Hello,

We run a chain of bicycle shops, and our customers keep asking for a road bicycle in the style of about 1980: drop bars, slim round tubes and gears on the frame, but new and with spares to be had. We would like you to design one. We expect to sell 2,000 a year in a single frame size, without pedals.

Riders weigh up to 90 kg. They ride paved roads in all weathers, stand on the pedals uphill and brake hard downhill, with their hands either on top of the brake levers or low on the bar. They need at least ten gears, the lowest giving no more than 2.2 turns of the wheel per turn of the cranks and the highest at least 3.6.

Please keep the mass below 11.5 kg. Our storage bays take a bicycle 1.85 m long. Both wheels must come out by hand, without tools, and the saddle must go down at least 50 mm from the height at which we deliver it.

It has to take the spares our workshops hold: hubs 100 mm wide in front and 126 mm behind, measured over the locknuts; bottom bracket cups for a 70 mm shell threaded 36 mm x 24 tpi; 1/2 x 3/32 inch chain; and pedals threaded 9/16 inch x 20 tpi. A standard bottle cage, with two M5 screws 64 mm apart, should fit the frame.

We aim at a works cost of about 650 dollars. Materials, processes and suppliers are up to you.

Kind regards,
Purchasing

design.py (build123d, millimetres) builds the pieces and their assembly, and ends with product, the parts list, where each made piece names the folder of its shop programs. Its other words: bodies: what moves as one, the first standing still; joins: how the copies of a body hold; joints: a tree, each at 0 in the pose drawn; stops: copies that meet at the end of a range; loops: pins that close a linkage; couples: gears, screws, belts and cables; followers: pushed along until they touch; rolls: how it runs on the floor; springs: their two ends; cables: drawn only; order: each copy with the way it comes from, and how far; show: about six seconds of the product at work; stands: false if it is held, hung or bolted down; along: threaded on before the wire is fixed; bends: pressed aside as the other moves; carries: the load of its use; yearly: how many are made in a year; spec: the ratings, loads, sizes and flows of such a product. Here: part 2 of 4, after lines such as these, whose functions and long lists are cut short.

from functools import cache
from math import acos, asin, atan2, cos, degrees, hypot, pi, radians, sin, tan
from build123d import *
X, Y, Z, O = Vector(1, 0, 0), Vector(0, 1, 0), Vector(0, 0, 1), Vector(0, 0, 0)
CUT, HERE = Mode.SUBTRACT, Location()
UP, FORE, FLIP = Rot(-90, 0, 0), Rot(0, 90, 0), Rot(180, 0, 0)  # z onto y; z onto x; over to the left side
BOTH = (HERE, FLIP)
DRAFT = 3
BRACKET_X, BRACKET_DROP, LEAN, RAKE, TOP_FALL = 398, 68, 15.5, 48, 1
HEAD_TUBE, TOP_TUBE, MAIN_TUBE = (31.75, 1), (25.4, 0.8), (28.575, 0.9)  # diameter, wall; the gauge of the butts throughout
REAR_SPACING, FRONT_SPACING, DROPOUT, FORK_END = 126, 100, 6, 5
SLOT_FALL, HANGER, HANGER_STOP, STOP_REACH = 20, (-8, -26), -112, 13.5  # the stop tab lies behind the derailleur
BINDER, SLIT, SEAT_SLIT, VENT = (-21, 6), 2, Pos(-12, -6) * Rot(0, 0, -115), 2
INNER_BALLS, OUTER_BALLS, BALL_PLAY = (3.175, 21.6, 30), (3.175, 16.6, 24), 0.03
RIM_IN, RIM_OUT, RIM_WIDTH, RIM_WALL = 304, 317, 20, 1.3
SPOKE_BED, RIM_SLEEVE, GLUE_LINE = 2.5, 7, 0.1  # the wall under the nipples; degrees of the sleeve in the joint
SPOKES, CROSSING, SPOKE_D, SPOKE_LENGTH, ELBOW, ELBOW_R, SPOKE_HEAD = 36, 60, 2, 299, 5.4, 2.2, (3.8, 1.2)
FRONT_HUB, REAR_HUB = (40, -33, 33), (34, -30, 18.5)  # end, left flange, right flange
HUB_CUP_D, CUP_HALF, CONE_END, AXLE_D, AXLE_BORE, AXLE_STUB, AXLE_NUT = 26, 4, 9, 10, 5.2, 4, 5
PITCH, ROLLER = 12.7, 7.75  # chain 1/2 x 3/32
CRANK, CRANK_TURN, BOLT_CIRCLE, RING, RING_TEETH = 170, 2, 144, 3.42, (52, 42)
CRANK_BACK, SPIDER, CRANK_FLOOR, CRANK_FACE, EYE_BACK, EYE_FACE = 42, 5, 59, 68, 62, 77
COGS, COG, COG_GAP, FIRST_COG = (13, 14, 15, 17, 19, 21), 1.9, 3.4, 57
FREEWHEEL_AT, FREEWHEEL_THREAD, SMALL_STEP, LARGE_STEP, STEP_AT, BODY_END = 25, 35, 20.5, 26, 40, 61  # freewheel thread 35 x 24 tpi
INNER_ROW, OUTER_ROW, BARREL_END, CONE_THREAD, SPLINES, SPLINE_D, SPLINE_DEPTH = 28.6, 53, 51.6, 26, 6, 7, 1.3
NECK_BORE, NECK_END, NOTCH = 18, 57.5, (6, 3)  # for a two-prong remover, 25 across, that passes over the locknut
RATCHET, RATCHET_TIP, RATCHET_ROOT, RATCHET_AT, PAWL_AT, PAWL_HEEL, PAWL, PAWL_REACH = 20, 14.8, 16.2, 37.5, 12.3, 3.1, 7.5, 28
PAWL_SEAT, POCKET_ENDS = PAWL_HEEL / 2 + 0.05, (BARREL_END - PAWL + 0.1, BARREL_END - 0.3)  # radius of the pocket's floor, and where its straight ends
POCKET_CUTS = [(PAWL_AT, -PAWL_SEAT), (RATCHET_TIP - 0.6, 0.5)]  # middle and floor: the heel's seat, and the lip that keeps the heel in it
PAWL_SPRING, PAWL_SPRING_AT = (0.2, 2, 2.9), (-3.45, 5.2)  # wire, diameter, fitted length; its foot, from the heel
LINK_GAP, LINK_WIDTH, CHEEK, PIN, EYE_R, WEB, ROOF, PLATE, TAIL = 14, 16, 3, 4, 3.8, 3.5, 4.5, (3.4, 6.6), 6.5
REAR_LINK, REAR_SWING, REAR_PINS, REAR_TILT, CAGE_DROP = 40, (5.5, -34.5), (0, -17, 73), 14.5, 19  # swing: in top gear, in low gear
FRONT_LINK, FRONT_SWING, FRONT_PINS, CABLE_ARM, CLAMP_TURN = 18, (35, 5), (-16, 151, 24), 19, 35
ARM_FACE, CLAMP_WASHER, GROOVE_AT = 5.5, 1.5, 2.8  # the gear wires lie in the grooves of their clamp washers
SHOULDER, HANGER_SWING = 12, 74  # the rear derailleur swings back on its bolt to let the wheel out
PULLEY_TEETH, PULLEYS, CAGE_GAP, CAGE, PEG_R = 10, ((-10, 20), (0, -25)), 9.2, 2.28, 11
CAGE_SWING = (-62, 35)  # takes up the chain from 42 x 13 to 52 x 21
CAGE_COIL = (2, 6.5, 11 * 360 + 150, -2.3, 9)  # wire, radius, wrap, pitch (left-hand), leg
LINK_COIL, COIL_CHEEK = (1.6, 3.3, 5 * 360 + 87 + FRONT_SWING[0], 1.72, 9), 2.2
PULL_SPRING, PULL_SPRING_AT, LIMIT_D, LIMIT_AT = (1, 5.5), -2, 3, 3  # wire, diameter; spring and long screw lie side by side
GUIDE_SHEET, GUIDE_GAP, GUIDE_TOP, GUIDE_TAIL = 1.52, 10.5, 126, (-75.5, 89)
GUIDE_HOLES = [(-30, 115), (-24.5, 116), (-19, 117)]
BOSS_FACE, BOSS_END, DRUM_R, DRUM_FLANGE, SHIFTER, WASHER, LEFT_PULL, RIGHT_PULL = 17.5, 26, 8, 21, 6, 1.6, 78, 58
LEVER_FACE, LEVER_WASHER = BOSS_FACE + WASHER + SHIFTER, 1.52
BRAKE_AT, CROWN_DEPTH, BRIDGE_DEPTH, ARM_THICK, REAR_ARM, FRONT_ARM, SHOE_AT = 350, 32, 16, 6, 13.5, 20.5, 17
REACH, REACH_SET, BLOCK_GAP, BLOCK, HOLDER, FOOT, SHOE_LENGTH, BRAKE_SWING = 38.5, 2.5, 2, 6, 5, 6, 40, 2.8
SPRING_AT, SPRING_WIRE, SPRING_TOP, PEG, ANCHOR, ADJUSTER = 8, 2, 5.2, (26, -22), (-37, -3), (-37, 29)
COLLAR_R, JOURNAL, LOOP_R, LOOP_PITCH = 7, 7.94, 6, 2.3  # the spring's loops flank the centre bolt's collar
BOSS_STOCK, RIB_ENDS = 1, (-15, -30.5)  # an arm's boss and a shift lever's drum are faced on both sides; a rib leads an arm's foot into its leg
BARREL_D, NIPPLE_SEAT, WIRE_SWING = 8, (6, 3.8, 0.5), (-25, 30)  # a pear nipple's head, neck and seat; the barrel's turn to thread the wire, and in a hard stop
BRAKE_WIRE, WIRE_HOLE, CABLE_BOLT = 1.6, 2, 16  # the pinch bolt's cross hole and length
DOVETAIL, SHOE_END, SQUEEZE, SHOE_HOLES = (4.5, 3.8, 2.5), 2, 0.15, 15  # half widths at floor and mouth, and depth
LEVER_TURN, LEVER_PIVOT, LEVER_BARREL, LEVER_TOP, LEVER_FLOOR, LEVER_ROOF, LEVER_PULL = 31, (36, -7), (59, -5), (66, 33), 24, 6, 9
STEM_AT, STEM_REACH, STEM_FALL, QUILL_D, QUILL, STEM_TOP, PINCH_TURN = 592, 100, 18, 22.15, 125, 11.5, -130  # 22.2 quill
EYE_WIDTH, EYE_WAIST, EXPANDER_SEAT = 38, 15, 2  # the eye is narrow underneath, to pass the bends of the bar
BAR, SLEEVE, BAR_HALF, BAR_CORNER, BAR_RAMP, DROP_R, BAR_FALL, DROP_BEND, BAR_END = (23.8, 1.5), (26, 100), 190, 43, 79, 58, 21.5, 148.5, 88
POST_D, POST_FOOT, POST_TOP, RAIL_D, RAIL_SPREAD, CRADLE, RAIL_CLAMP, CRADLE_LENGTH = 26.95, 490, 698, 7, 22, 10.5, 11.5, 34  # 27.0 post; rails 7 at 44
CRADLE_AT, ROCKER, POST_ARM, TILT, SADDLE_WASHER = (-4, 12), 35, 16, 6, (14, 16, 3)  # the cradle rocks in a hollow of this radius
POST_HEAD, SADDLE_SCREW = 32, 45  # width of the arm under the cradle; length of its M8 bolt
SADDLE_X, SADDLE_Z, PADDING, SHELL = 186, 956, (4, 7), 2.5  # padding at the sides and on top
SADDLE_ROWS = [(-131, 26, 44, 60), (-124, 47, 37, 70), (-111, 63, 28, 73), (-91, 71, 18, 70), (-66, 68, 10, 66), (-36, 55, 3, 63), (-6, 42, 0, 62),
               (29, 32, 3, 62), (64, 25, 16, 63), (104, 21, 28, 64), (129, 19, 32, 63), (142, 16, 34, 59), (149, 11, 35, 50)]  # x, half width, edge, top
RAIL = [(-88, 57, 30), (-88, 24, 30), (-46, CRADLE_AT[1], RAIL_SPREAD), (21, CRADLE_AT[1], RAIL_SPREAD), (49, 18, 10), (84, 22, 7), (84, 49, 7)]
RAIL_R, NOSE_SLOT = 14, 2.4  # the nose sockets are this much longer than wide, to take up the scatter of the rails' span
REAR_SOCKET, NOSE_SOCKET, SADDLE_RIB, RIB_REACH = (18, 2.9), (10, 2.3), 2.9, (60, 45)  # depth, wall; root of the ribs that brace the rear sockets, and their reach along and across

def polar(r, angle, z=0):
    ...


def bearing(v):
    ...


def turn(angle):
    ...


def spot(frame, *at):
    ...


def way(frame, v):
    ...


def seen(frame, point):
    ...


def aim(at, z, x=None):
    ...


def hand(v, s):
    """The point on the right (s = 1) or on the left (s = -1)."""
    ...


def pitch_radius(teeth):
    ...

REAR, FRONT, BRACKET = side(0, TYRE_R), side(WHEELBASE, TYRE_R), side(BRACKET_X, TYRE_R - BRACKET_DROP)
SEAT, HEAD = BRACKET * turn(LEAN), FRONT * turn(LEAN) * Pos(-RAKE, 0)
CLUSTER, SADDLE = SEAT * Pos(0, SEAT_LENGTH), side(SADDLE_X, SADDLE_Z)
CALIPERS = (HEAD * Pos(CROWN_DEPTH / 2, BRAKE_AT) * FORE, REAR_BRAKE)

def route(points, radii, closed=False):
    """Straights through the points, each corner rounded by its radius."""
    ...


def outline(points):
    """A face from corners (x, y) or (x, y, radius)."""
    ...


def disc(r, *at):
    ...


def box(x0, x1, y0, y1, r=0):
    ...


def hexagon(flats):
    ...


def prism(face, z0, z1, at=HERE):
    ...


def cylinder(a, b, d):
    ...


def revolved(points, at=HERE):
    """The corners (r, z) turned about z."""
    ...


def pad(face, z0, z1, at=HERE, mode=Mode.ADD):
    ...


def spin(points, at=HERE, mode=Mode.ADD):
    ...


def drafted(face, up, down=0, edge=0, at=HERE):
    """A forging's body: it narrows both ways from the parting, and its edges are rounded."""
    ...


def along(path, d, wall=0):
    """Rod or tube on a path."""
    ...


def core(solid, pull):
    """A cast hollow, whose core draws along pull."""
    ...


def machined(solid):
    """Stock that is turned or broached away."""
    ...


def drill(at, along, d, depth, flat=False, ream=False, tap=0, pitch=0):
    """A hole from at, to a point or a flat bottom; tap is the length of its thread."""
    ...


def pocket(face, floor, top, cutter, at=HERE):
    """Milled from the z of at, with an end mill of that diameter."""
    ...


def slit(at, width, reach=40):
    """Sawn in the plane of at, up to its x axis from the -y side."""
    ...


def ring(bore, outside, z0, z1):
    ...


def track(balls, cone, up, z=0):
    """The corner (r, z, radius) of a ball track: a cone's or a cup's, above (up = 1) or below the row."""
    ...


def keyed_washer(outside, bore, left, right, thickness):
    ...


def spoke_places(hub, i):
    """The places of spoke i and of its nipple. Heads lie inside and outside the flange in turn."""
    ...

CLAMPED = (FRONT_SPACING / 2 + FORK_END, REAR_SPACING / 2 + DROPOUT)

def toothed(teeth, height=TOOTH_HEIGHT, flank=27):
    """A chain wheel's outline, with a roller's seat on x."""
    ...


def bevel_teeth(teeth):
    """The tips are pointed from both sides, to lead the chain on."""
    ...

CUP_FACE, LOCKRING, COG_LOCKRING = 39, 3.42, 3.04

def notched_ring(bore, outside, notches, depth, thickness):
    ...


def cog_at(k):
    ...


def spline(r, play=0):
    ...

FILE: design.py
def make_sprocket(teeth):
    with BuildPart() as part:
        r = SMALL_STEP if cog_at(COGS.index(teeth)) > STEP_AT else LARGE_STEP
        with BuildSketch():
            add(toothed(teeth, flank=30))
            add(disc(r + 0.1).cut(*spline(r, 0.1)), mode=CUT)
        extrude(amount=COG)
        bevel_teeth(teeth)
    return part.part


def make_cog_spacer(r):
    return ring(2 * r + 0.2, 2 * r + 3.4, 0, COG_GAP)


def make_cog_lockring():
    return notched_ring(2 * SMALL_STEP, 44.5, 4, 0.7, COG_LOCKRING)


RATCHET_TEETH = [polar(r, PAWL_REACH + k * 360 / RATCHET) for k in range(RATCHET) for r in (RATCHET_ROOT, RATCHET_TIP)]

def make_outer_body():
    with BuildPart() as part:
        near, far, shoulder = track(INNER_BALLS, False, 1, INNER_ROW), track(OUTER_BALLS, False, -1, OUTER_ROW), cog_at(len(COGS) - 1)
        spin([(near[0], 27.4), (29, 27.4), (29, shoulder), (LARGE_STEP, shoulder), (LARGE_STEP, STEP_AT), (SMALL_STEP, STEP_AT), (SMALL_STEP, BODY_END), (far[0], BODY_END), far,
              (RATCHET_TIP - 0.2, far[1]), (RATCHET_TIP - 0.2, RATCHET_AT), (20.5, RATCHET_AT), (20.5, near[1]), near])
        machined(prism(outline(RATCHET_TEETH), RATCHET_AT, far[1]))
        for r, floor, top in ((SMALL_STEP, STEP_AT, BODY_END), (LARGE_STEP, shoulder, STEP_AT)):
            for groove in spline(r):
                pocket(groove, floor, top, 6.35)
    return part.part


def pawl_pocket(x, floor):
    """A slot with round ends and a round floor, open toward +y."""
    r, at = PAWL_SEAT, Pos(x, floor + PAWL_SEAT)
    low, high = POCKET_ENDS[0] - r, POCKET_ENDS[1] + r
    return revolved([(0, low), (r, low, r), (r, high, r), (0, high)], at) + prism(box(-r, r, low, high, r), -RATCHET_TIP, 0, at * Rot(90, 0, 0))


def make_inner_body():
    with BuildPart() as part:
        r, z, ball = corner = track(INNER_BALLS, True, -1, INNER_ROW)
        thread, barrel = FREEWHEEL_THREAD / 2, RATCHET_TIP - 0.3
        spin([(thread, FREEWHEEL_AT), (22.8, FREEWHEEL_AT), (22.8, z), corner, (r, RATCHET_AT - 0.4), (barrel, RATCHET_AT - 0.4), (barrel, BARREL_END), (CONE_THREAD / 2 - 0.8, BARREL_END),
              (CONE_THREAD / 2 - 0.8, BARREL_END + 2), (CONE_THREAD / 2, BARREL_END + 2), (CONE_THREAD / 2, NECK_END), (NECK_BORE / 2, NECK_END), (NECK_BORE / 2, 35.5), (thread, 35.5)])
        for angle in (0, 180):
            for cut in POCKET_CUTS:  # milled from the side and ending under the thread, so that neck and cone roof the ratchet
                machined(turn(angle) * pawl_pocket(*cut))
            drill(spot(turn(angle), barrel, PAWL_SPRING_AT[1], BARREL_END - PAWL / 2), polar(-1, angle), 2.2, barrel - PAWL_AT - PAWL_SPRING_AT[0])
        pocket(turn(PAWL_REACH / 2) * box(-NOTCH[0] / 2, NOTCH[0] / 2, -18, 18), NECK_END - NOTCH[1], NECK_END, 3.175)  # notches for the remover
    return part.part


def make_cone_ring():
    with BuildPart() as part:  # left-hand thread
        r, z, ball = corner = track(OUTER_BALLS, True, 1, OUTER_ROW)
        spin([(CONE_THREAD / 2, BARREL_END), (r, BARREL_END), corner, (17.9, z), (17.9, NECK_END), (CONE_THREAD / 2, NECK_END)])
        for s in (1, -1):
            drill((15.5 * s, 0, NECK_END), -Z, 2.5, 1.5)
    return part.part


def make_pawl():
    with BuildPart() as part:
        tip = polar(RATCHET_ROOT - 0.15, PAWL_REACH - 0.05) - X * PAWL_AT
        with BuildSketch():
            Circle(PAWL_HEEL / 2)
            add(outline([(-PAWL_HEEL / 2, 0), (PAWL_HEEL / 2, 0), tip, (0, PAWL_AT * tan(radians(PAWL_REACH - 0.05)))]))
        extrude(amount=PAWL)
    return part.part


def make_pawl_spring():
    wire, d, length = PAWL_SPRING
    return ring(d - 2 * wire, d, 0, length)


# ---- Derailleurs
def hung(length, angle):
    """From a link's upper pin to its lower one."""
    return Vector(0, -length * cos(radians(angle)), length * sin(radians(angle)))


HANGER_AT = REAR * Pos(*HANGER) * turn(REAR_TILT)
REAR_TOP, FRONT_TOP = HANGER_AT * Pos(*REAR_PINS), SEAT * Pos(*FRONT_PINS)  # on the inner link's upper pin
REAR_FOOT, FRONT_FOOT = REAR_TOP * Pos(hung(REAR_LINK, REAR_SWING[0])), FRONT_TOP * Pos(hung(FRONT_LINK, FRONT_SWING[0]))
REAR_OUT, FRONT_OUT = seen(REAR, REAR_FOOT.position).Z, seen(SEAT, FRONT_FOOT.position).Z
CAGE_AT = REAR * Pos(hand(seen(REAR, spot(REAR_FOOT, 0, -CAGE_DROP)), 0))
CAGE_IN, CAGE_OUT = FIRST_COG - CAGE_GAP / 2, FIRST_COG + CAGE_GAP / 2
CHAIN_LINE = CRANK_BACK + SPIDER + COG / 2
PIN_LENGTH, ROOF_OUT, LINK_HALF = LINK_WIDTH + 2 * CHEEK, LINK_GAP + 1.2, LINK_WIDTH / 2 - 0.2
ACROSS = Rot(0, -90, 0)  # a link's plane: x outward, y up, z along the pins


def link_place(pins, angle, outer, upside_down=False):
    return pins * Pos(0, 0, LINK_GAP * outer) * ACROSS * turn(angle) * (FLIP if upside_down else HERE)


def make_inner_link(length, arm=0):
    with BuildPart() as part:
        pad(box(-WEB / 2, WEB / 2, -length, 0), -LINK_HALF, LINK_HALF)
        for y in (0, -length):
            pad(disc(EYE_R, 0, y), -LINK_HALF, LINK_HALF)
        if arm:
            at = turn(-sum(FRONT_SWING) / 2)
            pad(at * outline([(0, -2.5), (0, 2.5), (-arm - 4.5, 4.5, 4), (-arm - 4.5, -4.5, 4)]), ARM_FACE - 4, ARM_FACE)
            drill(spot(at, -arm, 0, ARM_FACE), -Z, 4, 8, tap=6)
        else:
            reach = PULL_SPRING[1] / 2 + 0.35
            core(prism(box(-6, 6, -length - 6, -length + 23), PULL_SPRING_AT - reach, PULL_SPRING_AT + reach), X)  # room for the spring
        for y in (0, -length):
            drill((0, y, LINK_HALF), -Z, PIN + 0.1, LINK_WIDTH + 3, ream=True)
    return part.part


def limit_screws(length, shut, open_):
    """The tips of the outer link's two screws: one meets the knuckle when the links stand open, one the inner link when they shut."""
    a = radians(open_)
    return (Vector((ROOF_OUT - LINK_GAP + TAIL * sin(a) + 0.39 * LIMIT_D * abs(sin(a))) / cos(a), TAIL),
            Vector(WEB / 2 - LINK_GAP * cos(radians(shut)), -length / 2 - 4.7, LIMIT_AT))


LIMITS = {REAR_LINK: limit_screws(REAR_LINK, REAR_SWING[1], REAR_SWING[0]), FRONT_LINK: limit_screws(FRONT_LINK, -FRONT_SWING[0], -FRONT_SWING[1])}
PULL_RUN = polar(REAR_LINK, REAR_SWING[0] - 90) - X * LINK_GAP  # from the outer link's upper pin to the inner link's lower one
PULL_LENGTH = PULL_RUN.length - PIN - 0.5


def make_pull_spring():  # its hooks round the two pins are left out
    wire, d = PULL_SPRING
    return ring(d - 2 * wire, d, 0, PULL_LENGTH)


def make_outer_link(length, coil=None):
    with BuildPart() as part:
        half, cheek = LINK_HALF, COIL_CHEEK if coil else CHEEK
        pad(outline([(PLATE[0], -length), (PLATE[1], -length, 2), (PLATE[1], TAIL + 3, 2), (PLATE[0], TAIL + 3)]), -half, half)
        for z in (-half, half - CHEEK):
            for y in (0, -length):
                pad(disc(EYE_R, 0, y), z, z + CHEEK)
            pad(box(0.5, PLATE[0] + 1, -length, 0), z, z + CHEEK)
        room = [(PLATE[0], -10), (coil[1] + coil[0] / 2, -10), (coil[1] + coil[0] / 2, 3), (PLATE[0], 3)] if coil else []  # for the spring
        channel = [(-6, TAIL + 6), (-6, -length - 6), (PLATE[0] + 0.6, -length - 6), (PLATE[0] + 0.6, -length), (PLATE[0], -length), *room, (PLATE[0], TAIL + 6)]
        core(prism(outline(channel), cheek - half, half - cheek), -X)
        for y in (0, -length):
            drill((0, y, half), -Z, PIN + 0.1, LINK_WIDTH + 3, ream=True)
        for tip in LIMITS[length]:
            drill((PLATE[1], tip.Y, tip.Z), -X, LIMIT_D, 6, tap=4.5)
    return part.part


def knuckle(up, thick=5):
    """Two cheeks under (up = 1) or over a roof, about the inner link's pin."""
    half = LINK_WIDTH / 2
    pad(box(-half - CHEEK, half + CHEEK, *sorted((up * ROOF, up * (ROOF + thick)))), -4, ROOF_OUT)
    for x in (-half - CHEEK, half):
        pad(outline([(-4, -up * 4.2, 4), (LINK_GAP + 4.2, -up * 4.2, 4), (LINK_GAP + 4.2, up * (ROOF + thick), 4), (-4, up * (ROOF + thick))]), -x - CHEEK, -x, ACROSS)


def pin_holes():
    for z in (0, LINK_GAP):
        drill((PIN_LENGTH / 2, 0, z), -X, PIN - 0.03, PIN_LENGTH + 3, ream=True)


KNUCKLE_FACE, HOUSING_STOP, REAR_ANCHOR = 13, (-14.5, 9.5, 0), (-PIN_LENGTH / 2, -ROOF - 3.3, 11)
CAGE_FACE, CAGE_BOSS, BOSS_OUT, SPRING_ROOF = CAGE_OUT + CAGE, 15.7, 22.5, 6.7


def make_upper_knuckle():
    with BuildPart() as part:
        knuckle(1)
        pad(outline([(-11, ROOF + 2), (11, ROOF + 2), (7.5, 25.5, 7.5), (-7.5, 25.5, 7.5)]), -4, KNUCKLE_FACE)
        pad(box(-18.5, -9, 2, HOUSING_STOP[1], 2), -4, 4)
        for root, z0, z1 in ((6, -4, 2), (9.6, -9, -4)):  # the chain draws this lug against the hanger's tab
            pad(box(root, STOP_REACH, -5, 0), z0, z1, Pos(0, -REAR_PINS[1]) * turn(HANGER_STOP - REAR_TILT))
        pin_holes()
        drill((0, -REAR_PINS[1], KNUCKLE_FACE), -Z, SHOULDER, 22, ream=True)
        drill(HOUSING_STOP, -Y, 5, 4)
        drill(HOUSING_STOP, -Y, 2, 9)
    return part.part

def make_lower_knuckle():
    with BuildPart() as part:
        knuckle(-1, SPRING_ROOF)
        pad(outline([(11, -ROOF - 2), (-11, -ROOF - 2), (-8, -CAGE_DROP - 8.5, 7.5), (8, -CAGE_DROP - 8.5, 7.5)]), CAGE_BOSS, BOSS_OUT)
        pad(box(-PIN_LENGTH / 2, PIN_LENGTH / 2, -ROOF - SPRING_ROOF, -ROOF - 2), CAGE_BOSS - 3, BOSS_OUT)
        pad(disc(5.2, 0, -CAGE_DROP), CAGE_FACE + 0.1 - REAR_OUT, CAGE_BOSS)  # the spring's arbor
        pin_holes()
        drill((0, -CAGE_DROP, BOSS_OUT), -Z, 8, 39, ream=True)
        drill((0, PEG_R - CAGE_DROP, -4), Z, 2.97, 11, ream=True)
        drill(REAR_ANCHOR, X, 4, 10, tap=7)
    return part.part


KEY_SOCKET, BOLT_HEAD, BOLT_SHOULDER = 5.05, 4, KNUCKLE_FACE + 4.4  # for a 5 mm key; the shoulder seats on the hanger and leaves the knuckle free
HANGER_BOLT = BOLT_SHOULDER + DROPOUT + 0.5


def make_hanger_bolt():
    with BuildPart() as part:
        r, relief = SHOULDER / 2 - 0.03, -BOLT_SHOULDER - 1.5
        spin([(0, BOLT_HEAD), (6.5, BOLT_HEAD), (7, BOLT_HEAD - 0.5), (7, 0), (r, 0), (r, -BOLT_SHOULDER), (4.35, -BOLT_SHOULDER), (4.35, relief), (5, relief), (5, -HANGER_BOLT), (0, -HANGER_BOLT)])
        drill(Z * BOLT_HEAD, -Z, 5.1, BOLT_HEAD + 1.5)
        machined(prism(hexagon(KEY_SOCKET), 0, BOLT_HEAD))
    return part.part


def make_clamp_washer():
    with BuildPart() as part:
        add(ring(4.2, 9, 0, CLAMP_WASHER))
        pad(disc(0.6, -GROOVE_AT, -0.2), -5, 5, UP, CUT)
    return part.part


PIVOT_END = REAR_OUT + BOSS_OUT + 0.3


def make_cage_pivot():
    with BuildPart() as part:
        spin([(0, CAGE_OUT), (2.95, CAGE_OUT), (2.95, CAGE_FACE), (3.97, CAGE_FACE), (3.97, PIVOT_END), (0, PIVOT_END)])
        drill(Z * PIVOT_END, -Z, 5, 13, tap=11)
    return part.part


def coil_path(r, wrap, pitch, first_leg, last_leg):
    angles = [wrap * k / round(wrap / 90) for k in range(round(wrap / 90) + 1)]
    on = lambda angle: polar(r, angle, pitch * angle / 360)
    heading = lambda angle: polar(1, angle + 90, pitch / (2 * pi * r) * (0 < angle < wrap))
    quarters = [Edge.make_spline([on(a), on((a + b) / 2), on(b)], [heading(a), heading(b)]) for a, b in zip(angles, angles[1:])]
    return Wire([Edge.make_line(on(0) - Y * first_leg, on(0)), *quarters, Edge.make_line(on(wrap), on(wrap) + heading(wrap) * last_leg)])


def make_coil(wire, r, wrap, pitch, leg):
    with BuildPart() as part:
        along(coil_path(r, wrap, pitch, leg, leg), wire)
    return part.part


STOP_TURN = 90 + REAR_TILT  # of the knuckle's peg, about the cage's pivot
LEG_TURN = STOP_TURN + 2  # one leg of the cage's spring bears on the knuckle's roof, the other on the cage's peg
CAGE_PEG = polar(PEG_R, LEG_TURN + CAGE_COIL[2] + degrees(acos((CAGE_COIL[1] + CAGE_COIL[0] / 2 + 1.5) / PEG_R)))


def make_outer_plate():
    with BuildPart() as part:
        with BuildSketch():
            Circle(PEG_R + 4.2)
            for x, y in PULLEYS:
                add(disc(6.5, x, y))
                add(turn(bearing(Vector(x, y))) * box(0, hypot(x, y), -4.5, 4.5))
            add(Pos(*PULLEYS[1]) * turn(8) * box(-1.8, 1.8, -23, 0, 1.7))  # chain guard
            with Locations(*PULLEYS):
                Circle(2.1, mode=CUT)
            SlotArc(Edge.make_three_point_arc(*[polar(PEG_R, STOP_TURN - a) for a in (CAGE_SWING[1] - 1.3, 0, CAGE_SWING[0] + 1.3)]), 3.5, mode=CUT)
        extrude(amount=CAGE)
        drill(Z * CAGE, -Z, 6, 6)
        drill(CAGE_PEG + Z * CAGE, -Z, 2.97, 5, ream=True)
    return part.part


def make_inner_plate():
    with BuildPart() as part:
        upper, lower = map(Vector, PULLEYS)
        with BuildSketch():
            add(disc(13, upper))
            add(Pos(lower) * turn(bearing(upper - lower)) * box(0, (upper - lower).length, -8, 8))
            add(disc(22.5, lower + Vector(-3, -1.5)))
            with Locations(*PULLEYS):
                Circle(2.1, mode=CUT)
        extrude(amount=CAGE)
    return part.part


def make_pulley():
    with BuildPart() as part:
        pad(toothed(PULLEY_TEETH, 1.5, 34), -1.05, 1.05)
        half = CAGE_GAP / 2 - 0.2
        spin([(4.1, -half), (6.6, -half), (7, -1), (7, 1), (6.6, half), (4.1, half)])
        pad(disc(4.1), -half, half, mode=CUT)
    return part.part


def make_pulley_bush():
    return ring(4.2, 7.95, -CAGE_GAP / 2, CAGE_GAP / 2)


BAND = Pos(-FRONT_PINS[0], 2.5, -FRONT_PINS[2]) * UP * turn(180 - CLAMP_TURN)  # on the seat tube's axis; the body's half lies toward +y
BAND_WIDTH, EAR_AT, EAR, EAR_ROOT = 14, 19.5, 9.5, 2


def clamp_half():
    r = MAIN_TUBE[0] / 2
    with BuildSketch() as half:
        Circle(r + 2.8)
        Rectangle(2 * EAR_AT + 10, 2 * EAR)
        fillet([v for v in half.vertices() if abs(v.X) < EAR_AT and abs(v.Y) > EAR / 2], EAR_ROOT)
        Circle(r, mode=CUT)
        split(bisect_by=Plane((0, 0.6, 0), z_dir=Y))
    return half.face()


def make_front_body():
    with BuildPart() as part:
        knuckle(1)
        pad(clamp_half() & disc(EAR_AT + 5.5), -BAND_WIDTH / 2, BAND_WIDTH / 2, BAND)  # the tyre passes these ears as the wheel comes out
        pad(box(LINK_WIDTH / 2, 20, 0, ROOF + 5), -FRONT_PINS[2] + 14.5, -3)
        pin_holes()
        for x in (EAR_AT, -EAR_AT):
            drill(spot(BAND, x, 0.6, 0), way(BAND, Y), 5, EAR + 3, tap=EAR + 1.5)
    return part.part


def make_front_cap():
    with BuildPart() as part:
        pad(clamp_half(), -BAND_WIDTH / 2, BAND_WIDTH / 2)
        for x in (EAR_AT, -EAR_AT):
            drill((x, EAR, 0), -Y, 5.5, EAR + 2)
    return part.part


GUIDE_SCREWS = [(x, CHAIN_LINE - 1.3) for x in (-4.5, 4.5)]
CARRIER = seen(SEAT, FRONT_FOOT.position).Y - GUIDE_TOP


def make_front_carrier():
    with BuildPart() as part:
        knuckle(-1, CARRIER - ROOF)
        pin_holes()
        for x, z in GUIDE_SCREWS:
            drill((x, -CARRIER, z - FRONT_OUT), Y, 3, 9, tap=7.5)
    return part.part


GUIDE_BRIDGE = (FRONT_PINS[0] - 10, FRONT_PINS[0] + 10)
GUIDE_BEND = GUIDE_TOP - 2 * GUIDE_SHEET  # where the plates end and the bends begin


def guide_plate():
    """A plate of the front cage, about the bracket's axis."""
    rear, fore = GUIDE_BRIDGE
    return outline([(fore, GUIDE_BEND), (rear, GUIDE_BEND), (rear, GUIDE_BEND - 1.5), (-55, 112.5, 60), (-84, 88, 4.5), (-76, 81.5, 4.5), (-48, 105.5, 70), (-14, 114, 90), (18, 112, 3), (17, 122, 5), (fore, GUIDE_BEND - 1.5)])


def make_front_cage():
    with BuildPart() as part:
        half, t = GUIDE_GAP / 2, GUIDE_SHEET
        for z in (-half - t, half):
            pad(guide_plate(), z, z + t)
        pad(outline([(-half - t, GUIDE_BEND), (-half - t, GUIDE_TOP, 2 * t), (half + t, GUIDE_TOP, 2 * t), (half + t, GUIDE_BEND), (half, GUIDE_BEND), (half, GUIDE_TOP - t, t), (-half, GUIDE_TOP - t, t), (-half, GUIDE_BEND)]), *GUIDE_BRIDGE, FORE)
        drill((*GUIDE_TAIL, half + t), -Z, 3.2, GUIDE_GAP + 4)
        for at in GUIDE_HOLES:
            drill((*at, half + t), -Z, 3, 2.5)
        for x, z in GUIDE_SCREWS:
            drill((FRONT_PINS[0] + x, GUIDE_TOP, z - CHAIN_LINE), -Y, 3.2, 2.5)
    return part.part


def make_tail_spacer():
    return ring(3.2, 6, -GUIDE_GAP / 2, GUIDE_GAP / 2)


def make_shift_lever():
    with BuildPart() as part:
        half = SHIFTER / 2 + BOSS_STOCK
        drafted(disc(DRUM_R + 0.5), half, half, 0.8)
        drafted(outline([(4, -5, 1.5), (18, -2.6, 30), (64, -2, 1.8), (64, 2, 1.8), (18, 2.6, 30), (4, 5, 1.5)]), SHIFTER / 2 - 0.3, SHIFTER / 2 - 0.3, 0.8)
        for face in (1, -1):
            drill(Z * face * half, Z * -face, DRUM_FLANGE + 1, BOSS_STOCK, flat=True)
        drill(Z * SHIFTER / 2, -Z, 8, SHIFTER + 4, ream=True)
        drill((11.5, 5, 0), -Y, 2, 11)  # the cable's nipple bears here
    return part.part


def make_friction_washer():  # with the lever washer it keeps the wire on the drum
    return ring(8.4, DRUM_FLANGE, 0, WASHER)


def make_lever_washer():
    return keyed_washer(DRUM_FLANGE, 8.2, -3.5, 3.5, LEVER_WASHER)


def make_thumb_screw():
    with BuildPart() as part:
        spin([(0, -8), (2.5, -8), (2.5, 0), (5.5, 0), (5.5, 2.5), (3.5, 4), (0, 4)])
        with Locations(Pos(0, 4, 2.6) * turn(90)):
            Torus(6.5, 0.9)
    return part.part


# ---- Chain: centre, teeth, sense (-1 clockwise) and line of each wheel, in the chain's order
WHEELS = [(seen(REAR, BRACKET.position), RING_TEETH[0], -1, CHAIN_LINE), (seen(REAR, spot(CAGE_AT, *PULLEYS[1])), PULLEY_TEETH, -1, FIRST_COG),
          (seen(REAR, spot(CAGE_AT, *PULLEYS[0])), PULLEY_TEETH, 1, FIRST_COG), (O, COGS[0], -1, FIRST_COG)]


def chain_pins():
    """The pins, and for each wheel the angle of a roller on it."""
    leave, arrive = [], []
    for (a, m, s, _), (b, n, t, _) in zip(WHEELS, WHEELS[1:] + WHEELS[:1]):
        heading = bearing(b - a) - degrees(asin((t * pitch_radius(n) - s * pitch_radius(m)) / (b - a).length))
        leave, arrive = leave + [heading - 90 * s], arrive + [heading - 90 * t]
    arrive = arrive[-1:] + arrive[:-1]
    on = lambda k, angle: WHEELS[k][0] + polar(pitch_radius(WHEELS[k][1]), angle, WHEELS[k][3])
    wraps = [(w[2] * (b - a)) % 360 * w[1] / 360 for w, a, b in zip(WHEELS, arrive, leave)]
    spans = [(on((k + 1) % 4, arrive[(k + 1) % 4]) - on(k, leave[k])).length / PITCH for k in range(4)]
    slack = 2 * round((sum(wraps) + sum(spans)) / 2) - sum(wraps) - sum(spans)
    spans[0], spans[3] = spans[0] + slack / 2, spans[3] + slack / 2
    pins, phases, next_pin = [], [], (arrive[0] - 90 - CRANK_TURN) * RING_TEETH[0] / 360 % 1
    for k, (_, teeth, sense, _) in enumerate(WHEELS):
        phases.append(arrive[k] + sense * next_pin * 360 / teeth)
        a, b = on(k, leave[k]), on((k + 1) % 4, arrive[(k + 1) % 4])
        while next_pin < wraps[k] + spans[k]:
            pins.append(on(k, arrive[k] + sense * next_pin * 360 / teeth) if next_pin < wraps[k] else a + (b - a) * ((next_pin - wraps[k]) / spans[k]))
            next_pin += 1
        next_pin -= wraps[k] + spans[k]
    return pins, phases


PINS, PHASES = chain_pins()


def make_chain():
    with BuildPart() as part:  # plates, rollers and rivets have flats for curves
        rivet = prism(hexagon(ROLLER - 1), -1.1, 1.1) + prism(hexagon(3.3), -3.6, 3.6)
        solids = [Pos(p) * rivet for p in PINS]
        half = [Y * -2.4, *[X * PITCH / 2 + polar(4, a) for a in range(-100, 101, 40)]]
        plate = outline(half + [-p for p in half])
        for k, (a, b) in enumerate(zip(PINS, PINS[1:] + PINS[:1])):
            inside = 2.55 if k % 2 else 1.3
            solids += [prism(plate, z, z + 0.85, Pos((a + b) / 2) * turn(bearing(b - a))) for z in (inside, -inside - 0.85)]
        add(solids[0].fuse(*solids[1:]), clean=False)
    return part.part


# ---- Brakes. A caliper's z runs along its bolt, and its cable comes down at -x.
FOOT_IN = RIM_WIDTH / 2 + BLOCK_GAP + BLOCK + HOLDER + 1  # the washer's seat
COLLAR, BOLT_END = REAR_ARM - ARM_THICK / 2 - 0.1, FRONT_ARM + ARM_THICK / 2 + 0.1
LOOP = Vector(COLLAR_R + 0.2 + SPRING_WIRE / 2 + LOOP_R, SPRING_TOP - LOOP_R, SPRING_AT)  # the middle of the spring's loop, in the plane of its legs
TO_PEG, LEG_OFFSET = Vector(*PEG, SPRING_AT) - LOOP, LOOP_R + SPRING_WIRE / 2 + 1.9 + (SPRING_AT - 5) * tan(radians(DRAFT))
LEG_SLANT, LEG = 90 + bearing(TO_PEG) - degrees(asin(LEG_OFFSET / TO_PEG.length)), (TO_PEG.length ** 2 - LEG_OFFSET ** 2) ** 0.5
LEG_FOOT, LEG_PAST, LOOP_WRAP = LOOP + polar(LOOP_R, LEG_SLANT) + polar(LEG, LEG_SLANT - 90), 6, 450 - LEG_SLANT  # a leg bears on its peg here, and runs on past it
SPRING_SLOT = SPRING_AT - LOOP_PITCH * LOOP_WRAP / 360


def brake_arm(points, plane, s):
    """An arm in its plane, with its foot, spring peg and pivot; s is the side of its shoe."""
    at, half = Pos(0, 0, plane), ARM_THICK / 2
    drafted(outline(points), half, half, 1, at)
    drafted(box(*sorted((s * (FOOT_IN - 0.6), s * (FOOT_IN + FOOT + 0.6))), -REACH - 6.5 - REACH_SET, -REACH + 6.5 + REACH_SET, 2), SHOE_AT + 6.6 - plane, plane - SHOE_AT + 6.6, 1, at)
    rib = lambda z, top, half_width: Pos(s * (FOOT_IN + FOOT / 2), 0, z) * box(-half_width, half_width, -REACH, top, 1)
    loft([rib(plane, RIB_ENDS[0], 3.4), rib(SHOE_AT + s * 6.6, RIB_ENDS[1], 2.5)])
    spin([(0, 5), (1.9, 5, 0.8), (1.9 + (plane - 5) * tan(radians(DRAFT)), plane), (0, plane)], Pos(s * PEG[0], PEG[1]))
    drafted(disc(6.5), half + BOSS_STOCK, half + BOSS_STOCK, at=at)
    for face in (1, -1):
        drill(Z * (plane + face * (half + BOSS_STOCK)), Z * -face, 16, BOSS_STOCK, flat=True)
    drill(Z * (plane + half), -Z, 8, ARM_THICK + 4, ream=True)
    slot = lambda width: box(-width / 2, width / 2, -width / 2 - REACH_SET, width / 2 + REACH_SET, width / 2 - 0.01)
    outside, inside = [aim((s * x, -REACH, SHOE_AT), X * s * out, Z) for x, out in ((FOOT_IN + FOOT, 1), (FOOT_IN, -1))]
    pocket(slot(11.3), 0, 2, 11.113, inside)
    pocket(slot(11.3), 0, 2, 5.556, outside)
    pocket(slot(5.7), -FOOT - 1, 0, 5.556, outside)  # the block is set to the rim in this slot


def make_anchor_arm():
    with BuildPart() as part:
        brake_arm([(24, -40, 1.5), (30, -40, 1.5), (34, -11, 22), (3, 10.5, 14), (-14, 3.5, 15), (-43.5, 3.5, 5.5), (-43.5, -9.5, 5.5), (-14, -6, 15), (0, -9, 12), (22, -14, 11)], REAR_ARM, 1)
        drill((*ANCHOR, REAR_ARM + ARM_THICK / 2), -Z, 6.2, 10)
    return part.part


def make_cable_bolt():
    with BuildPart() as part:  # the wire passes through the shank, and the head stands on the wire, clear of the steel washer
        pad(hexagon(10), 0, 4)
        pad(disc(3), -CABLE_BOLT, 0)
        drill((0, 6, -WIRE_HOLE / 2), -Y, WIRE_HOLE, 12)
    return part.part


def make_adjuster_arm():
    with BuildPart() as part:
        brake_arm([(-24, -40, 1.5), (-22, -14, 11), (-8, -9, 10), (8, -9, 7.5), (8, 8, 7.5), (-7, 11, 14), (-24, 32, 8), (-36, 32, 1.5), (-36, 26, 1.5), (-28, 26, 6), (-15, 4, 5), (-34, -11, 16), (-30, -40, 1.5)], FRONT_ARM, -1)
        x, y = ADJUSTER
        drafted(box(x - 5.5, x + 5.5, y - 4.5, y + 4.5, 2), 5.5, 5.5, 1, Pos(0, 0, FRONT_ARM))
        drill((x, y + 4.5, FRONT_ARM), -Y, 6, 13, tap=11)
    return part.part


def make_centre_bolt(depth):
    with BuildPart() as part:
        r, end = JOURNAL / 2, BOLT_END + 8
        spin([(0, -depth - 10), (2.4, -depth - 10), (3, -depth - 9.4), (3, 0), (COLLAR_R, 0), (COLLAR_R, COLLAR), (r, COLLAR), (r, BOLT_END), (3, BOLT_END), (3, end - 0.6), (2.4, end), (0, end)])
        slit(Pos(0, SPRING_TOP - SPRING_WIRE / 2, SPRING_SLOT) * turn(180), SPRING_WIRE - 0.05, 8)  # the spring is pressed in
    return part.part


def make_brake_spring():
    with BuildPart() as part:
        along(Pos(-LOOP.X, LOOP.Y, SPRING_SLOT) * turn(90) * coil_path(LOOP_R, LOOP_WRAP, LOOP_PITCH, LOOP.X, LEG + LEG_PAST), SPRING_WIRE)
        mirror(about=Plane.YZ)
    return part.part


def make_adjuster():
    with BuildPart() as part:
        spin([(0, -12), (2.4, -12), (3, -11.4), (3, 6), (6.5, 6), (6.5, 9), (4, 9), (4, 18), (0, 18)])
        drill(Z * 18, -Z, 5.1, 7, flat=True)
        drill(Z * -12, Z, 2.2, 13)
        drill(Z * 11, -Z, 2.2, 12)
    return part.part


def dovetail(grow=0):
    """The channel's section, and on to the block's face."""
    floor, mouth, depth = DOVETAIL
    half = [(-HOLDER, floor + grow), (-HOLDER - depth, mouth + grow), (-HOLDER - BLOCK, 3)]
    return half + [(x, -y) for x, y in half[::-1]]


def make_shoe_holder():
    with BuildPart() as part:  # the rim drags the block toward the closed end, at +z
        pad(box(-HOLDER - DOVETAIL[2], 0, -6, 6, 0.6), -SHOE_LENGTH / 2, SHOE_LENGTH / 2)
        core(prism(outline(dovetail()), -SHOE_LENGTH / 2 - 1, SHOE_LENGTH / 2 - SHOE_END), -Z)
        drill(O, -X, 5, 9, tap=7)
        for z in (SHOE_HOLES, -SHOE_HOLES):
            drill(Z * z, -X, 3, HOLDER + 0.5)
    return part.part


def make_brake_block():
    with BuildPart() as part:
        pad(outline(dovetail(SQUEEZE)), -SHOE_LENGTH / 2, SHOE_LENGTH / 2 - SHOE_END)
    return part.part


def shoe_place(k, s):
    """Caliper k's shoe on side s, with z the way that the rim runs."""
    at, wheel = CALIPERS[k] * Pos(s * (FOOT_IN - 1), -REACH, SHOE_AT), (FRONT, REAR)[k]
    return aim(at.position, way(wheel, -Z).cross(at.position - wheel.position), way(at, X * s))


def bar_bend(grow=0):
    return Pos(-DROP_R, 0) * Solid.make_torus(DROP_R, BAR[0] / 2 + grow)


def lever_shape(grow):
    """The lever's body, or its hood if grown. x runs out from the bar."""
    face = outline([(-8, -24, 6), (39, -15.5, 8), (52, 3, 8), (70, 10, 6), (67, 41, 5.5), (50, 14, 12), (28, 18, 30), (-8, 27, 6)])
    solid = prism(Face(face.outer_wire().offset_2d(grow)) if grow else face, -11 - grow, 11 + grow)
    return solid.fillet(5 + grow, [e for f in solid.faces().filter_by(Axis.Z) for e in f.edges()])


CABLE_WAY = (Vector(LEVER_TOP) - Vector(LEVER_BARREL)).normalized()


def make_lever_body():
    with BuildPart() as part:
        add(lever_shape(0))
        pad(box(-20, 5, -40, 40), -20, 20, mode=CUT)
        pad(box(0, LEVER_FLOOR - 3.5, -5.6, 5.6), -20, 20, mode=CUT)  # room for the band
        core(bar_bend() & prism(box(0, 20, -30, 30), -12, 12), -X)
        core(prism(box(LEVER_FLOOR, 80, -24, LEVER_ROOF), -4.9, 4.9), X)
        drill((*LEVER_PIVOT, 11), -Z, 3.97, 25, ream=True)
        drill(X * LEVER_FLOOR, -X, 5.3, 6)
        drill(Vector(LEVER_TOP) + CABLE_WAY * 3, -CABLE_WAY, 5, 10)
        drill(Vector(LEVER_TOP) - CABLE_WAY * 7, -CABLE_WAY, 3, 23)
    return part.part


def hood_openings():
    return [prism(box(-20, 6, -40, 40), -20, 20), prism(box(LEVER_FLOOR + 4, 80, -24, LEVER_ROOF + 0.5), -5.5, 5.5)]


def make_hood():
    with BuildPart() as part:
        add(lever_shape(2))
        add(lever_shape(0), mode=CUT)
        add(hood_openings(), mode=CUT)
        add(bar_bend(0.8), mode=CUT)
        add(cylinder(Vector(LEVER_TOP) - CABLE_WAY * 4, Vector(LEVER_TOP) + CABLE_WAY * 8, 5), mode=CUT)
    return part.part

def make_lever_blade():
    with BuildPart() as part:  # with the wire slack and the blade pulled 25 degrees, a key passes over its back to the band screw
        drafted(outline([(31.5, -4.2, 4.5), (53.5, LEVER_ROOF, 4), (63, LEVER_ROOF, 7), (68, -22, 50), (65, -56, 60), (50.5, -86, 40), (47, -114, 1.5), (43, -114, 1.5), (45.5, -84, 45), (59, -54, 40), (60, -22, 14), (46, -13, 8), (31.5, -13, 5)]), 4.5, 4.5, 1)
        drill((*LEVER_PIVOT, 4.5), -Z, 4.1, 12, ream=True)
        drill((*LEVER_BARREL, 4.5), -Z, BARREL_D, 13, ream=True)
        entry = polar(1, bearing(CABLE_WAY) + WIRE_SWING[0])
        drill(Vector(LEVER_BARREL) - entry * 15, entry, NIPPLE_SEAT[0], 14)  # the cable's nipple goes in from below
        pocket(box(-2, 10, -2, 2, 1.99), 1.5, 14, 3.969, Pos(LEVER_BARREL) * turn(bearing(CABLE_WAY) + WIRE_SWING[1] - 90) * UP)  # the wire swings in this slot
    return part.part


def make_cable_barrel():
    with BuildPart() as part:  # it swivels in the blade and follows the wire
        r, (head, neck, seat) = BARREL_D / 2 - 0.03, NIPPLE_SEAT
        spin([(0, -4.6), (r, -4.6), (r, 4.6, 0.5), (0, 4.6)])
        drill(X * -r, X, head, r + seat)
        drill(X * r, -X, neck, r + 1)
    return part.part


STRAP, BAND_END, BAND_NUT = 0.7, LEVER_FLOOR - 4.5, (5, 8, 4.7)  # a nut lies in the band's loop


def make_lever_band():
    with BuildPart() as part:
        half = BAND_NUT[1] / 2 + 0.1
        pad(disc(BAR[0] / 2 + STRAP), -5, 5, UP)
        pad(box(10, BAND_END, -5, 5), -half - STRAP, half + STRAP)
        pad(box(5, BAND_END - STRAP, -5, 5), -half, half, mode=CUT)
        add(bar_bend(), mode=CUT)
        add(cylinder(X * 13, X * LEVER_FLOOR, 5.3), mode=CUT)
    return part.part


# ---- Stem, bar and seat
STEM = HEAD * Pos(0, STEM_AT)
EYE = polar(STEM_REACH, -STEM_FALL)
PINCH = Pos(EYE) * turn(PINCH_TURN) * Pos(18.5, 0)  # the pinch bolt lies along y
BAR_AT = STEM * Pos(EYE) * turn(-LEAN - BAR_FALL)  # x along the ramps
DROP_CENTRE, CONE_LENGTH, CONE_R, TURNED = Vector(BAR_RAMP, -DROP_R), 18, (9.6, 7), -30


def make_stem():
    with BuildPart() as part:
        r = QUILL_D / 2
        spin([(0, -QUILL - 2), (r + 1.1, -QUILL - 1, 1.5), (r + 1.1, TURNED - 3), (r + 0.2, TURNED), (12.5, 20), (0, 20)], UP)
        pad(box(-20, 20, 0, 30) - disc(25, 0, STEM_TOP - 25), -25, 25, aim(O, EYE, -Z), CUT)  # the crown runs with the extension
        add(cylinder(O, EYE, 22))
        along(route([Y * TURNED, O, EYE / 2], [0, 19, 0]), 21)  # the blend under the extension
        drafted(disc(17), EYE_WIDTH / 2, EYE_WIDTH / 2, 1.5, Pos(EYE))
        for s in (1, -1):
            pad(outline([(s * (EYE_WIDTH / 2 + 0.5), 4), (s * EYE_WAIST / 2, -17.5), (s * 25, -17.5)]), -18, 18, Pos(EYE) * FORE, CUT)
        spin([(0, -13), (6.5, -12.3, 1.5), (6.5, 12.3, 1.5), (0, 13)], PINCH * UP)
        machined(revolved([(0, -QUILL - 3), (14, -QUILL - 3), (14, -QUILL), (CONE_R[0], -QUILL), (CONE_R[1], -QUILL + CONE_LENGTH), (CONE_R[1], -34.2), (0, -30)], UP))
        pocket(disc(r + 21) - disc(r), -TURNED, QUILL, 19.05, UP * FLIP)
        drill(Y * (EXPANDER_SEAT + 13), -Y, 13.5, 13, flat=True)
        drill(Y * EXPANDER_SEAT, -Y, 8.5, 37)
        drill(EYE + Z * EYE_WIDTH / 2, -Z, SLEEVE[0], EYE_WIDTH + 2)
        drill(spot(PINCH, 0, 13), way(PINCH, -Y), 11, 3, flat=True)
        drill(spot(PINCH, 0, 10), way(PINCH, -Y), 6, 27, tap=25)
        drill(spot(PINCH, 0, 10), way(PINCH, -Y), 6.6, 10)
        slit(PINCH * Pos(-8, 0) * aim(O, Y, Z) * turn(180), SLIT, 22)
        slit(Pos(0, -QUILL + 30), SLIT, 32)
    return part.part


def make_expander_cone():
    with BuildPart() as part:
        slope = (CONE_R[0] - CONE_R[1]) / CONE_LENGTH
        spin([(0, -4), (CONE_R[0] + 4 * slope, -4), (CONE_R[0] - 12 * slope, 12), (0, 12)])
        pad(box(6, QUILL_D / 2 - 0.3, -SLIT / 2 + 0.15, SLIT / 2 - 0.15), -4, 8)  # this nib rides in the quill's slit
        drill(Z * 12, -Z, 8, 22, tap=19)
    return part.part


def bar_path(s=1):
    """From the middle out to the end of a drop."""
    tip = DROP_CENTRE + polar(DROP_R, 90 - DROP_BEND) + polar(BAR_END, -DROP_BEND)
    apex = X * (BAR_RAMP + DROP_R * tan(radians(DROP_BEND / 2)))
    return [O, Z * s * BAR_HALF, apex + Z * s * BAR_HALF, tip + Z * s * BAR_HALF]


BAR_PATH, BAR_RADII = bar_path(-1)[:0:-1] + bar_path(1)[1:], [0, DROP_R, BAR_CORNER, BAR_CORNER, DROP_R, 0]
LEVERS = [BAR_AT * Pos(DROP_CENTRE + Z * s * BAR_HALF) * turn(LEVER_TURN + BAR_FALL) * Pos(DROP_R, 0) for s in (1, -1)]


def make_handlebar():
    with BuildPart() as part:
        along(route(BAR_PATH, BAR_RADII), *BAR)
    return part.part


def sleeve_section():
    return (disc(SLEEVE[0] / 2) - disc((BAR[0] + GLUE_LINE) / 2) & box(-20, 20, 0.5, 20)).face()


def make_bar_sleeve():
    with BuildPart() as part:
        pad(sleeve_section(), -SLEEVE[1] / 2, SLEEVE[1] / 2)
    return part.part


def make_bar_tape(s):
    with BuildPart() as part:
        path, r = route([Z * s * SLEEVE[1] / 2, *bar_path(s)[1:]], [0, BAR_CORNER, DROP_R, 0]), BAR[0] / 2
        laps, plane = round(path.length / 11), Plane(path @ 0, x_dir=Y, z_dir=path % 0)
        outside, inside = [], []
        for k in range(laps):
            for t, thick in ((k / laps, 1.5), ((k + 0.94) / laps, 1)):
                plane = Plane(aim(path @ t, path % t, plane.x_dir))
                outside.append(Wire.make_circle(r + thick, plane))
                inside.append(Wire.make_circle(r + 0.05, plane))
        add(Solid.make_loft(outside, True) - Solid.make_loft(inside, True), clean=False)
        lever = BAR_AT.inverse() * LEVERS[s < 0]
        add(lever * prism(box(5, 30, -23, 25), -15, 15), mode=CUT, clean=False)
        add(lever * prism(disc(r + STRAP), -5, 5, UP), mode=CUT, clean=False)
    return part.part


def make_bar_plug():
    with BuildPart() as part:
        r = BAR[0] / 2 - BAR[1]
        barbs = [p for z in (-12, -8, -4) for p in ((r - 0.5, z), (r + 0.35, z + 2.4), (r - 0.5, z + 3))]
        spin([(0, -12), *barbs, (r - 0.5, 0), (13.2, 0), (13.1, 2, 1), (0, 2.8)])
        core(revolved([(0, -12), (r - 2.3, -12), (r - 2.6, 0), (0, 0)]), -Z)
    return part.part


SEATING = SADDLE * Pos(CRADLE_AT)  # between the rails, on the bolt
CLAMP, POST_FACE = SEAT.inverse() * SEATING, -CRADLE - 0.5
TILT_AT, UNDERSIDE = Vector(0, POST_FACE + ROCKER), ROCKER + POST_ARM  # both faces of the post's arm are curved about this point


def make_seat_post():
    with BuildPart() as part:
        r = POST_D / 2
        spin([(0, POST_FOOT - 2), (r + 0.8, POST_FOOT - 1, 1.5), (r + 0.8, POST_TOP + 2, 4), (8, POST_TOP + 14, 6), (0, POST_TOP + 15)], UP)
        drafted(outline([(-17, -4.5, 2), (-17, -26, 3), (0, -29.5, 40), (18, -28, 10), (32, -39, 3), (34, -10, 3), (17, -5, 10), (0, -10.5, 30)]), POST_HEAD / 2, POST_HEAD / 2, 1.5, CLAMP)
        machined(revolved([(0, POST_FOOT - 3), (16, POST_FOOT - 3), (16, POST_TOP - 12), (r, POST_TOP - 13), (r, POST_FOOT + 1), (r - 1, POST_FOOT), (0, POST_FOOT)], UP))
        drill(Y * POST_FOOT, Y, 22, 170)
        with BuildSketch(mode=Mode.PRIVATE) as below:
            add(box(-35, 17, -45, 0) - disc(UNDERSIDE, TILT_AT))
            fillet(below.vertices().group_by(Axis.X)[-1].sort_by(Axis.Y)[-1], 4)
        for face in (disc(ROCKER, TILT_AT), below.face()):
            pocket(face, -POST_HEAD / 2 - 0.5, POST_HEAD / 2 + 0.5, 7.938, CLAMP)
        half = UNDERSIDE * tan(radians(TILT)) + 4
        pocket(box(-half, half, -4.25, 4.25, 4.24), POST_FACE - POST_ARM - 0.5, POST_FACE + 2, 7.938, CLAMP * UP)  # the bolt tilts in this slot
    return part.part


def cradle_section(thick):
    half, back = RAIL_SPREAD + 5.5, -thick - 0.5  # the back's corners are round, to clear the saddle's shell
    return outline([(-half, back, 6), (half, back, 6), (half, -0.5, 1), (-half, -0.5, 1)]).cut(*[disc(RAIL_D / 2, x, 0) for x in (RAIL_SPREAD, -RAIL_SPREAD)]).face()


def make_cradle():
    with BuildPart() as part:
        pad(cradle_section(RAIL_CLAMP), -CRADLE_LENGTH / 2, CRADLE_LENGTH / 2, FORE)  # the same extrusion as the rail clamp
        pocket(box(-28, 28, -28, 0) - disc(ROCKER, TILT_AT), -28, 28, 11.113)
        drill(Y * -0.5, -Y, 8.5, CRADLE + 6)
    return part.part


def make_rail_clamp():
    with BuildPart() as part:
        pad(cradle_section(RAIL_CLAMP), -CRADLE_LENGTH / 2, CRADLE_LENGTH / 2)
        drill(Y * -0.5, -Y, 8, RAIL_CLAMP + 6, tap=RAIL_CLAMP + 3)
    return part.part


def washer_section():
    length, _, thick = SADDLE_WASHER
    return (box(-length / 2, length / 2, 0, 2 * thick) - disc(UNDERSIDE, 0, thick + UNDERSIDE)).face()


def make_saddle_washer():
    with BuildPart() as part:
        pad(washer_section(), -SADDLE_WASHER[1] / 2, SADDLE_WASHER[1] / 2)
        drill(O, Y, 8.2, 2 * SADDLE_WASHER[2])
    return part.part


def rail_path(s):
    return [hand(Vector(p), s) for p in RAIL]


def make_saddle_rail(s):
    with BuildPart() as part:
        along(route(rail_path(s), [0, *[RAIL_R] * (len(RAIL) - 2), 0]), RAIL_D)
    return part.part


@cache
def saddle_dome(sides=0, top=0):
    """The saddle's outside, or a surface that far within; it runs on below the edge."""
    sections, first, last = [], SADDLE_ROWS[0][0], SADDLE_ROWS[-1][0]
    for x, half, edge, high in SADDLE_ROWS:
        x, half, rise = x + sides * (first + last - 2 * x) / (last - first), half - sides, high - top - edge
        arch = [(half * cos(radians(a)) ** 0.8, edge + rise * sin(radians(a)) ** 0.8) for a in (20, 45, 70)]
        right = [(half + 1.5, edge - 22), (half + 0.4, edge - 4), *arch]
        points = [Vector(x + (y - edge) * 0.1 * (first + last - 2 * x) / (last - first), y, z) for z, y in [*right, (0, edge + rise), *[(-z, y) for z, y in right[::-1]]]]
        sections.append(Wire([Edge.make_spline(points, parameters=[0, 1.2, 2.4, 3.4, 4.3, 5.2, 6.1, 7, 8, 9.2, 10.4]), Edge.make_line(points[-1], points[0])]))
    return Solid.make_loft(sections)


def below_saddle():
    """All that lies under the saddle's edge."""
    edge = Edge.make_spline([Vector(x, y) for x, _, y, _ in [(-140, 0, 50, 0), *SADDLE_ROWS, (160, 0, 36, 0)]])
    corners = [edge @ 1, Vector(220, 36), Vector(220, -80), Vector(-200, -80), Vector(-200, 50), edge @ 0]
    return prism(Face(Wire([edge, *[Edge.make_line(a, b) for a, b in zip(corners, corners[1:])]])), -130, 130)


SHELL_IN = (PADDING[0] + SHELL, PADDING[1] + SHELL)


def rail_socket(depth, wall, slot=0, ribs=()):
    """A boss for a rail's end, which stands on a ledge at z = 0; slot lengthens it along x."""
    with BuildPart() as part:
        r, draft, top = RAIL_D / 2 + 0.1, 0.6, Pos(0, 0, 20) * FLIP
        mouth, root = [box(-a - slot / 2, a + slot / 2, -a, a, a) if slot else disc(a) for a in (r + depth * tan(radians(draft)), r + wall)]
        extrude(top * root, 20 + depth, taper=1)
        for angle, reach in zip((0, 90), ribs):
            extrude(top * turn(angle) * box(-reach, reach, -SADDLE_RIB / 2, SADDLE_RIB / 2), 20 + depth - 1, taper=draft)
        extrude(Pos(0, 0, -depth) * mouth, depth, taper=draft, mode=CUT)
        spin([(0, 0), (r - 1, 0), (r - 1.3, 20), (0, 20)], mode=CUT)
    return part.part


def rail_sockets():
    """The rear ones locate the rails; gap-filling polyurethane glue, on primer, beds all four ends."""
    rear, nose = rail_socket(*REAR_SOCKET, ribs=RIB_REACH), rail_socket(*NOSE_SOCKET, NOSE_SLOT)
    return [Pos(rail_path(s)[end]) * UP * socket for s in (1, -1) for end, socket in ((0, rear), (-1, nose))]


def make_saddle_shell():
    with BuildPart() as part:
        add(saddle_dome(*PADDING))
        add(saddle_dome(*SHELL_IN).cut(*rail_sockets()), mode=CUT)
        add(below_saddle(), mode=CUT)
    return part.part


def make_saddle_pad():
    with BuildPart() as part:
        add(saddle_dome())
        add(saddle_dome(*PADDING), mode=CUT)
        add(below_saddle(), mode=CUT)
    return part.part


# ---- Standard parts
def make_screw(d, length, head=0, high=0, key=0, dome=False):
    """A socket screw; without a head, a set screw."""
    with BuildPart() as part:
        top = [(d / 2, 0), (head / 2, 0), *([(head / 2, 0.15 * high), (0.42 * head, 0.6 * high, d / 2), (0.6 * key + 0.2, high)] if dome else [(head / 2, high, 0.1 * d)])] if head else [(d / 2, 0)]
        spin([(0, -length), (0.39 * d, -length), (d / 2, -length + 0.11 * d), *top, (0, high)])
        pad(hexagon(key), high - (high if high > d / 4 else d) / 2, high, mode=CUT)
    return part.part


def make_nut(d, flats, high, dome=0):
    with BuildPart() as part:
        pad(hexagon(flats), 0, high)
        if dome:
            spin([(0, high), (0.475 * flats, high), (0.475 * flats, dome, 0.47 * flats), (0, dome)])
        pad(disc(d / 2), 0, 0.6 * dome or high, mode=CUT)
    return part.part


def make_dowel(d, length):
    with BuildPart() as part:
        spin([(0, 0), (0.4 * d, 0), (d / 2, 0.1 * d), (d / 2, length - 0.1 * d), (0.4 * d, length), (0, length)])
    return part.part


# ---- Where the pieces stand
HUBS, SPACINGS = (FRONT_HUB, REAR_HUB), (FRONT_SPACING, REAR_SPACING)
AXLES = (FRONT * turn(90), REAR * turn(90))  # x through the valve
HUB_ROWS = [at * f * Pos(0, 0, hub[0] - CUP_HALF) for at, hub in zip(AXLES, HUBS) for f in BOTH]
LACED = [[at * place for place in spoke_places(hub, i)] for at, hub in zip(AXLES, HUBS) for i in range(SPOKES)]
SKEWERS = [at * turn(angle) * FLIP * Pos(0, 0, half) for at, angle, half in zip((FRONT, REAR), (195, 30), CLAMPED)]
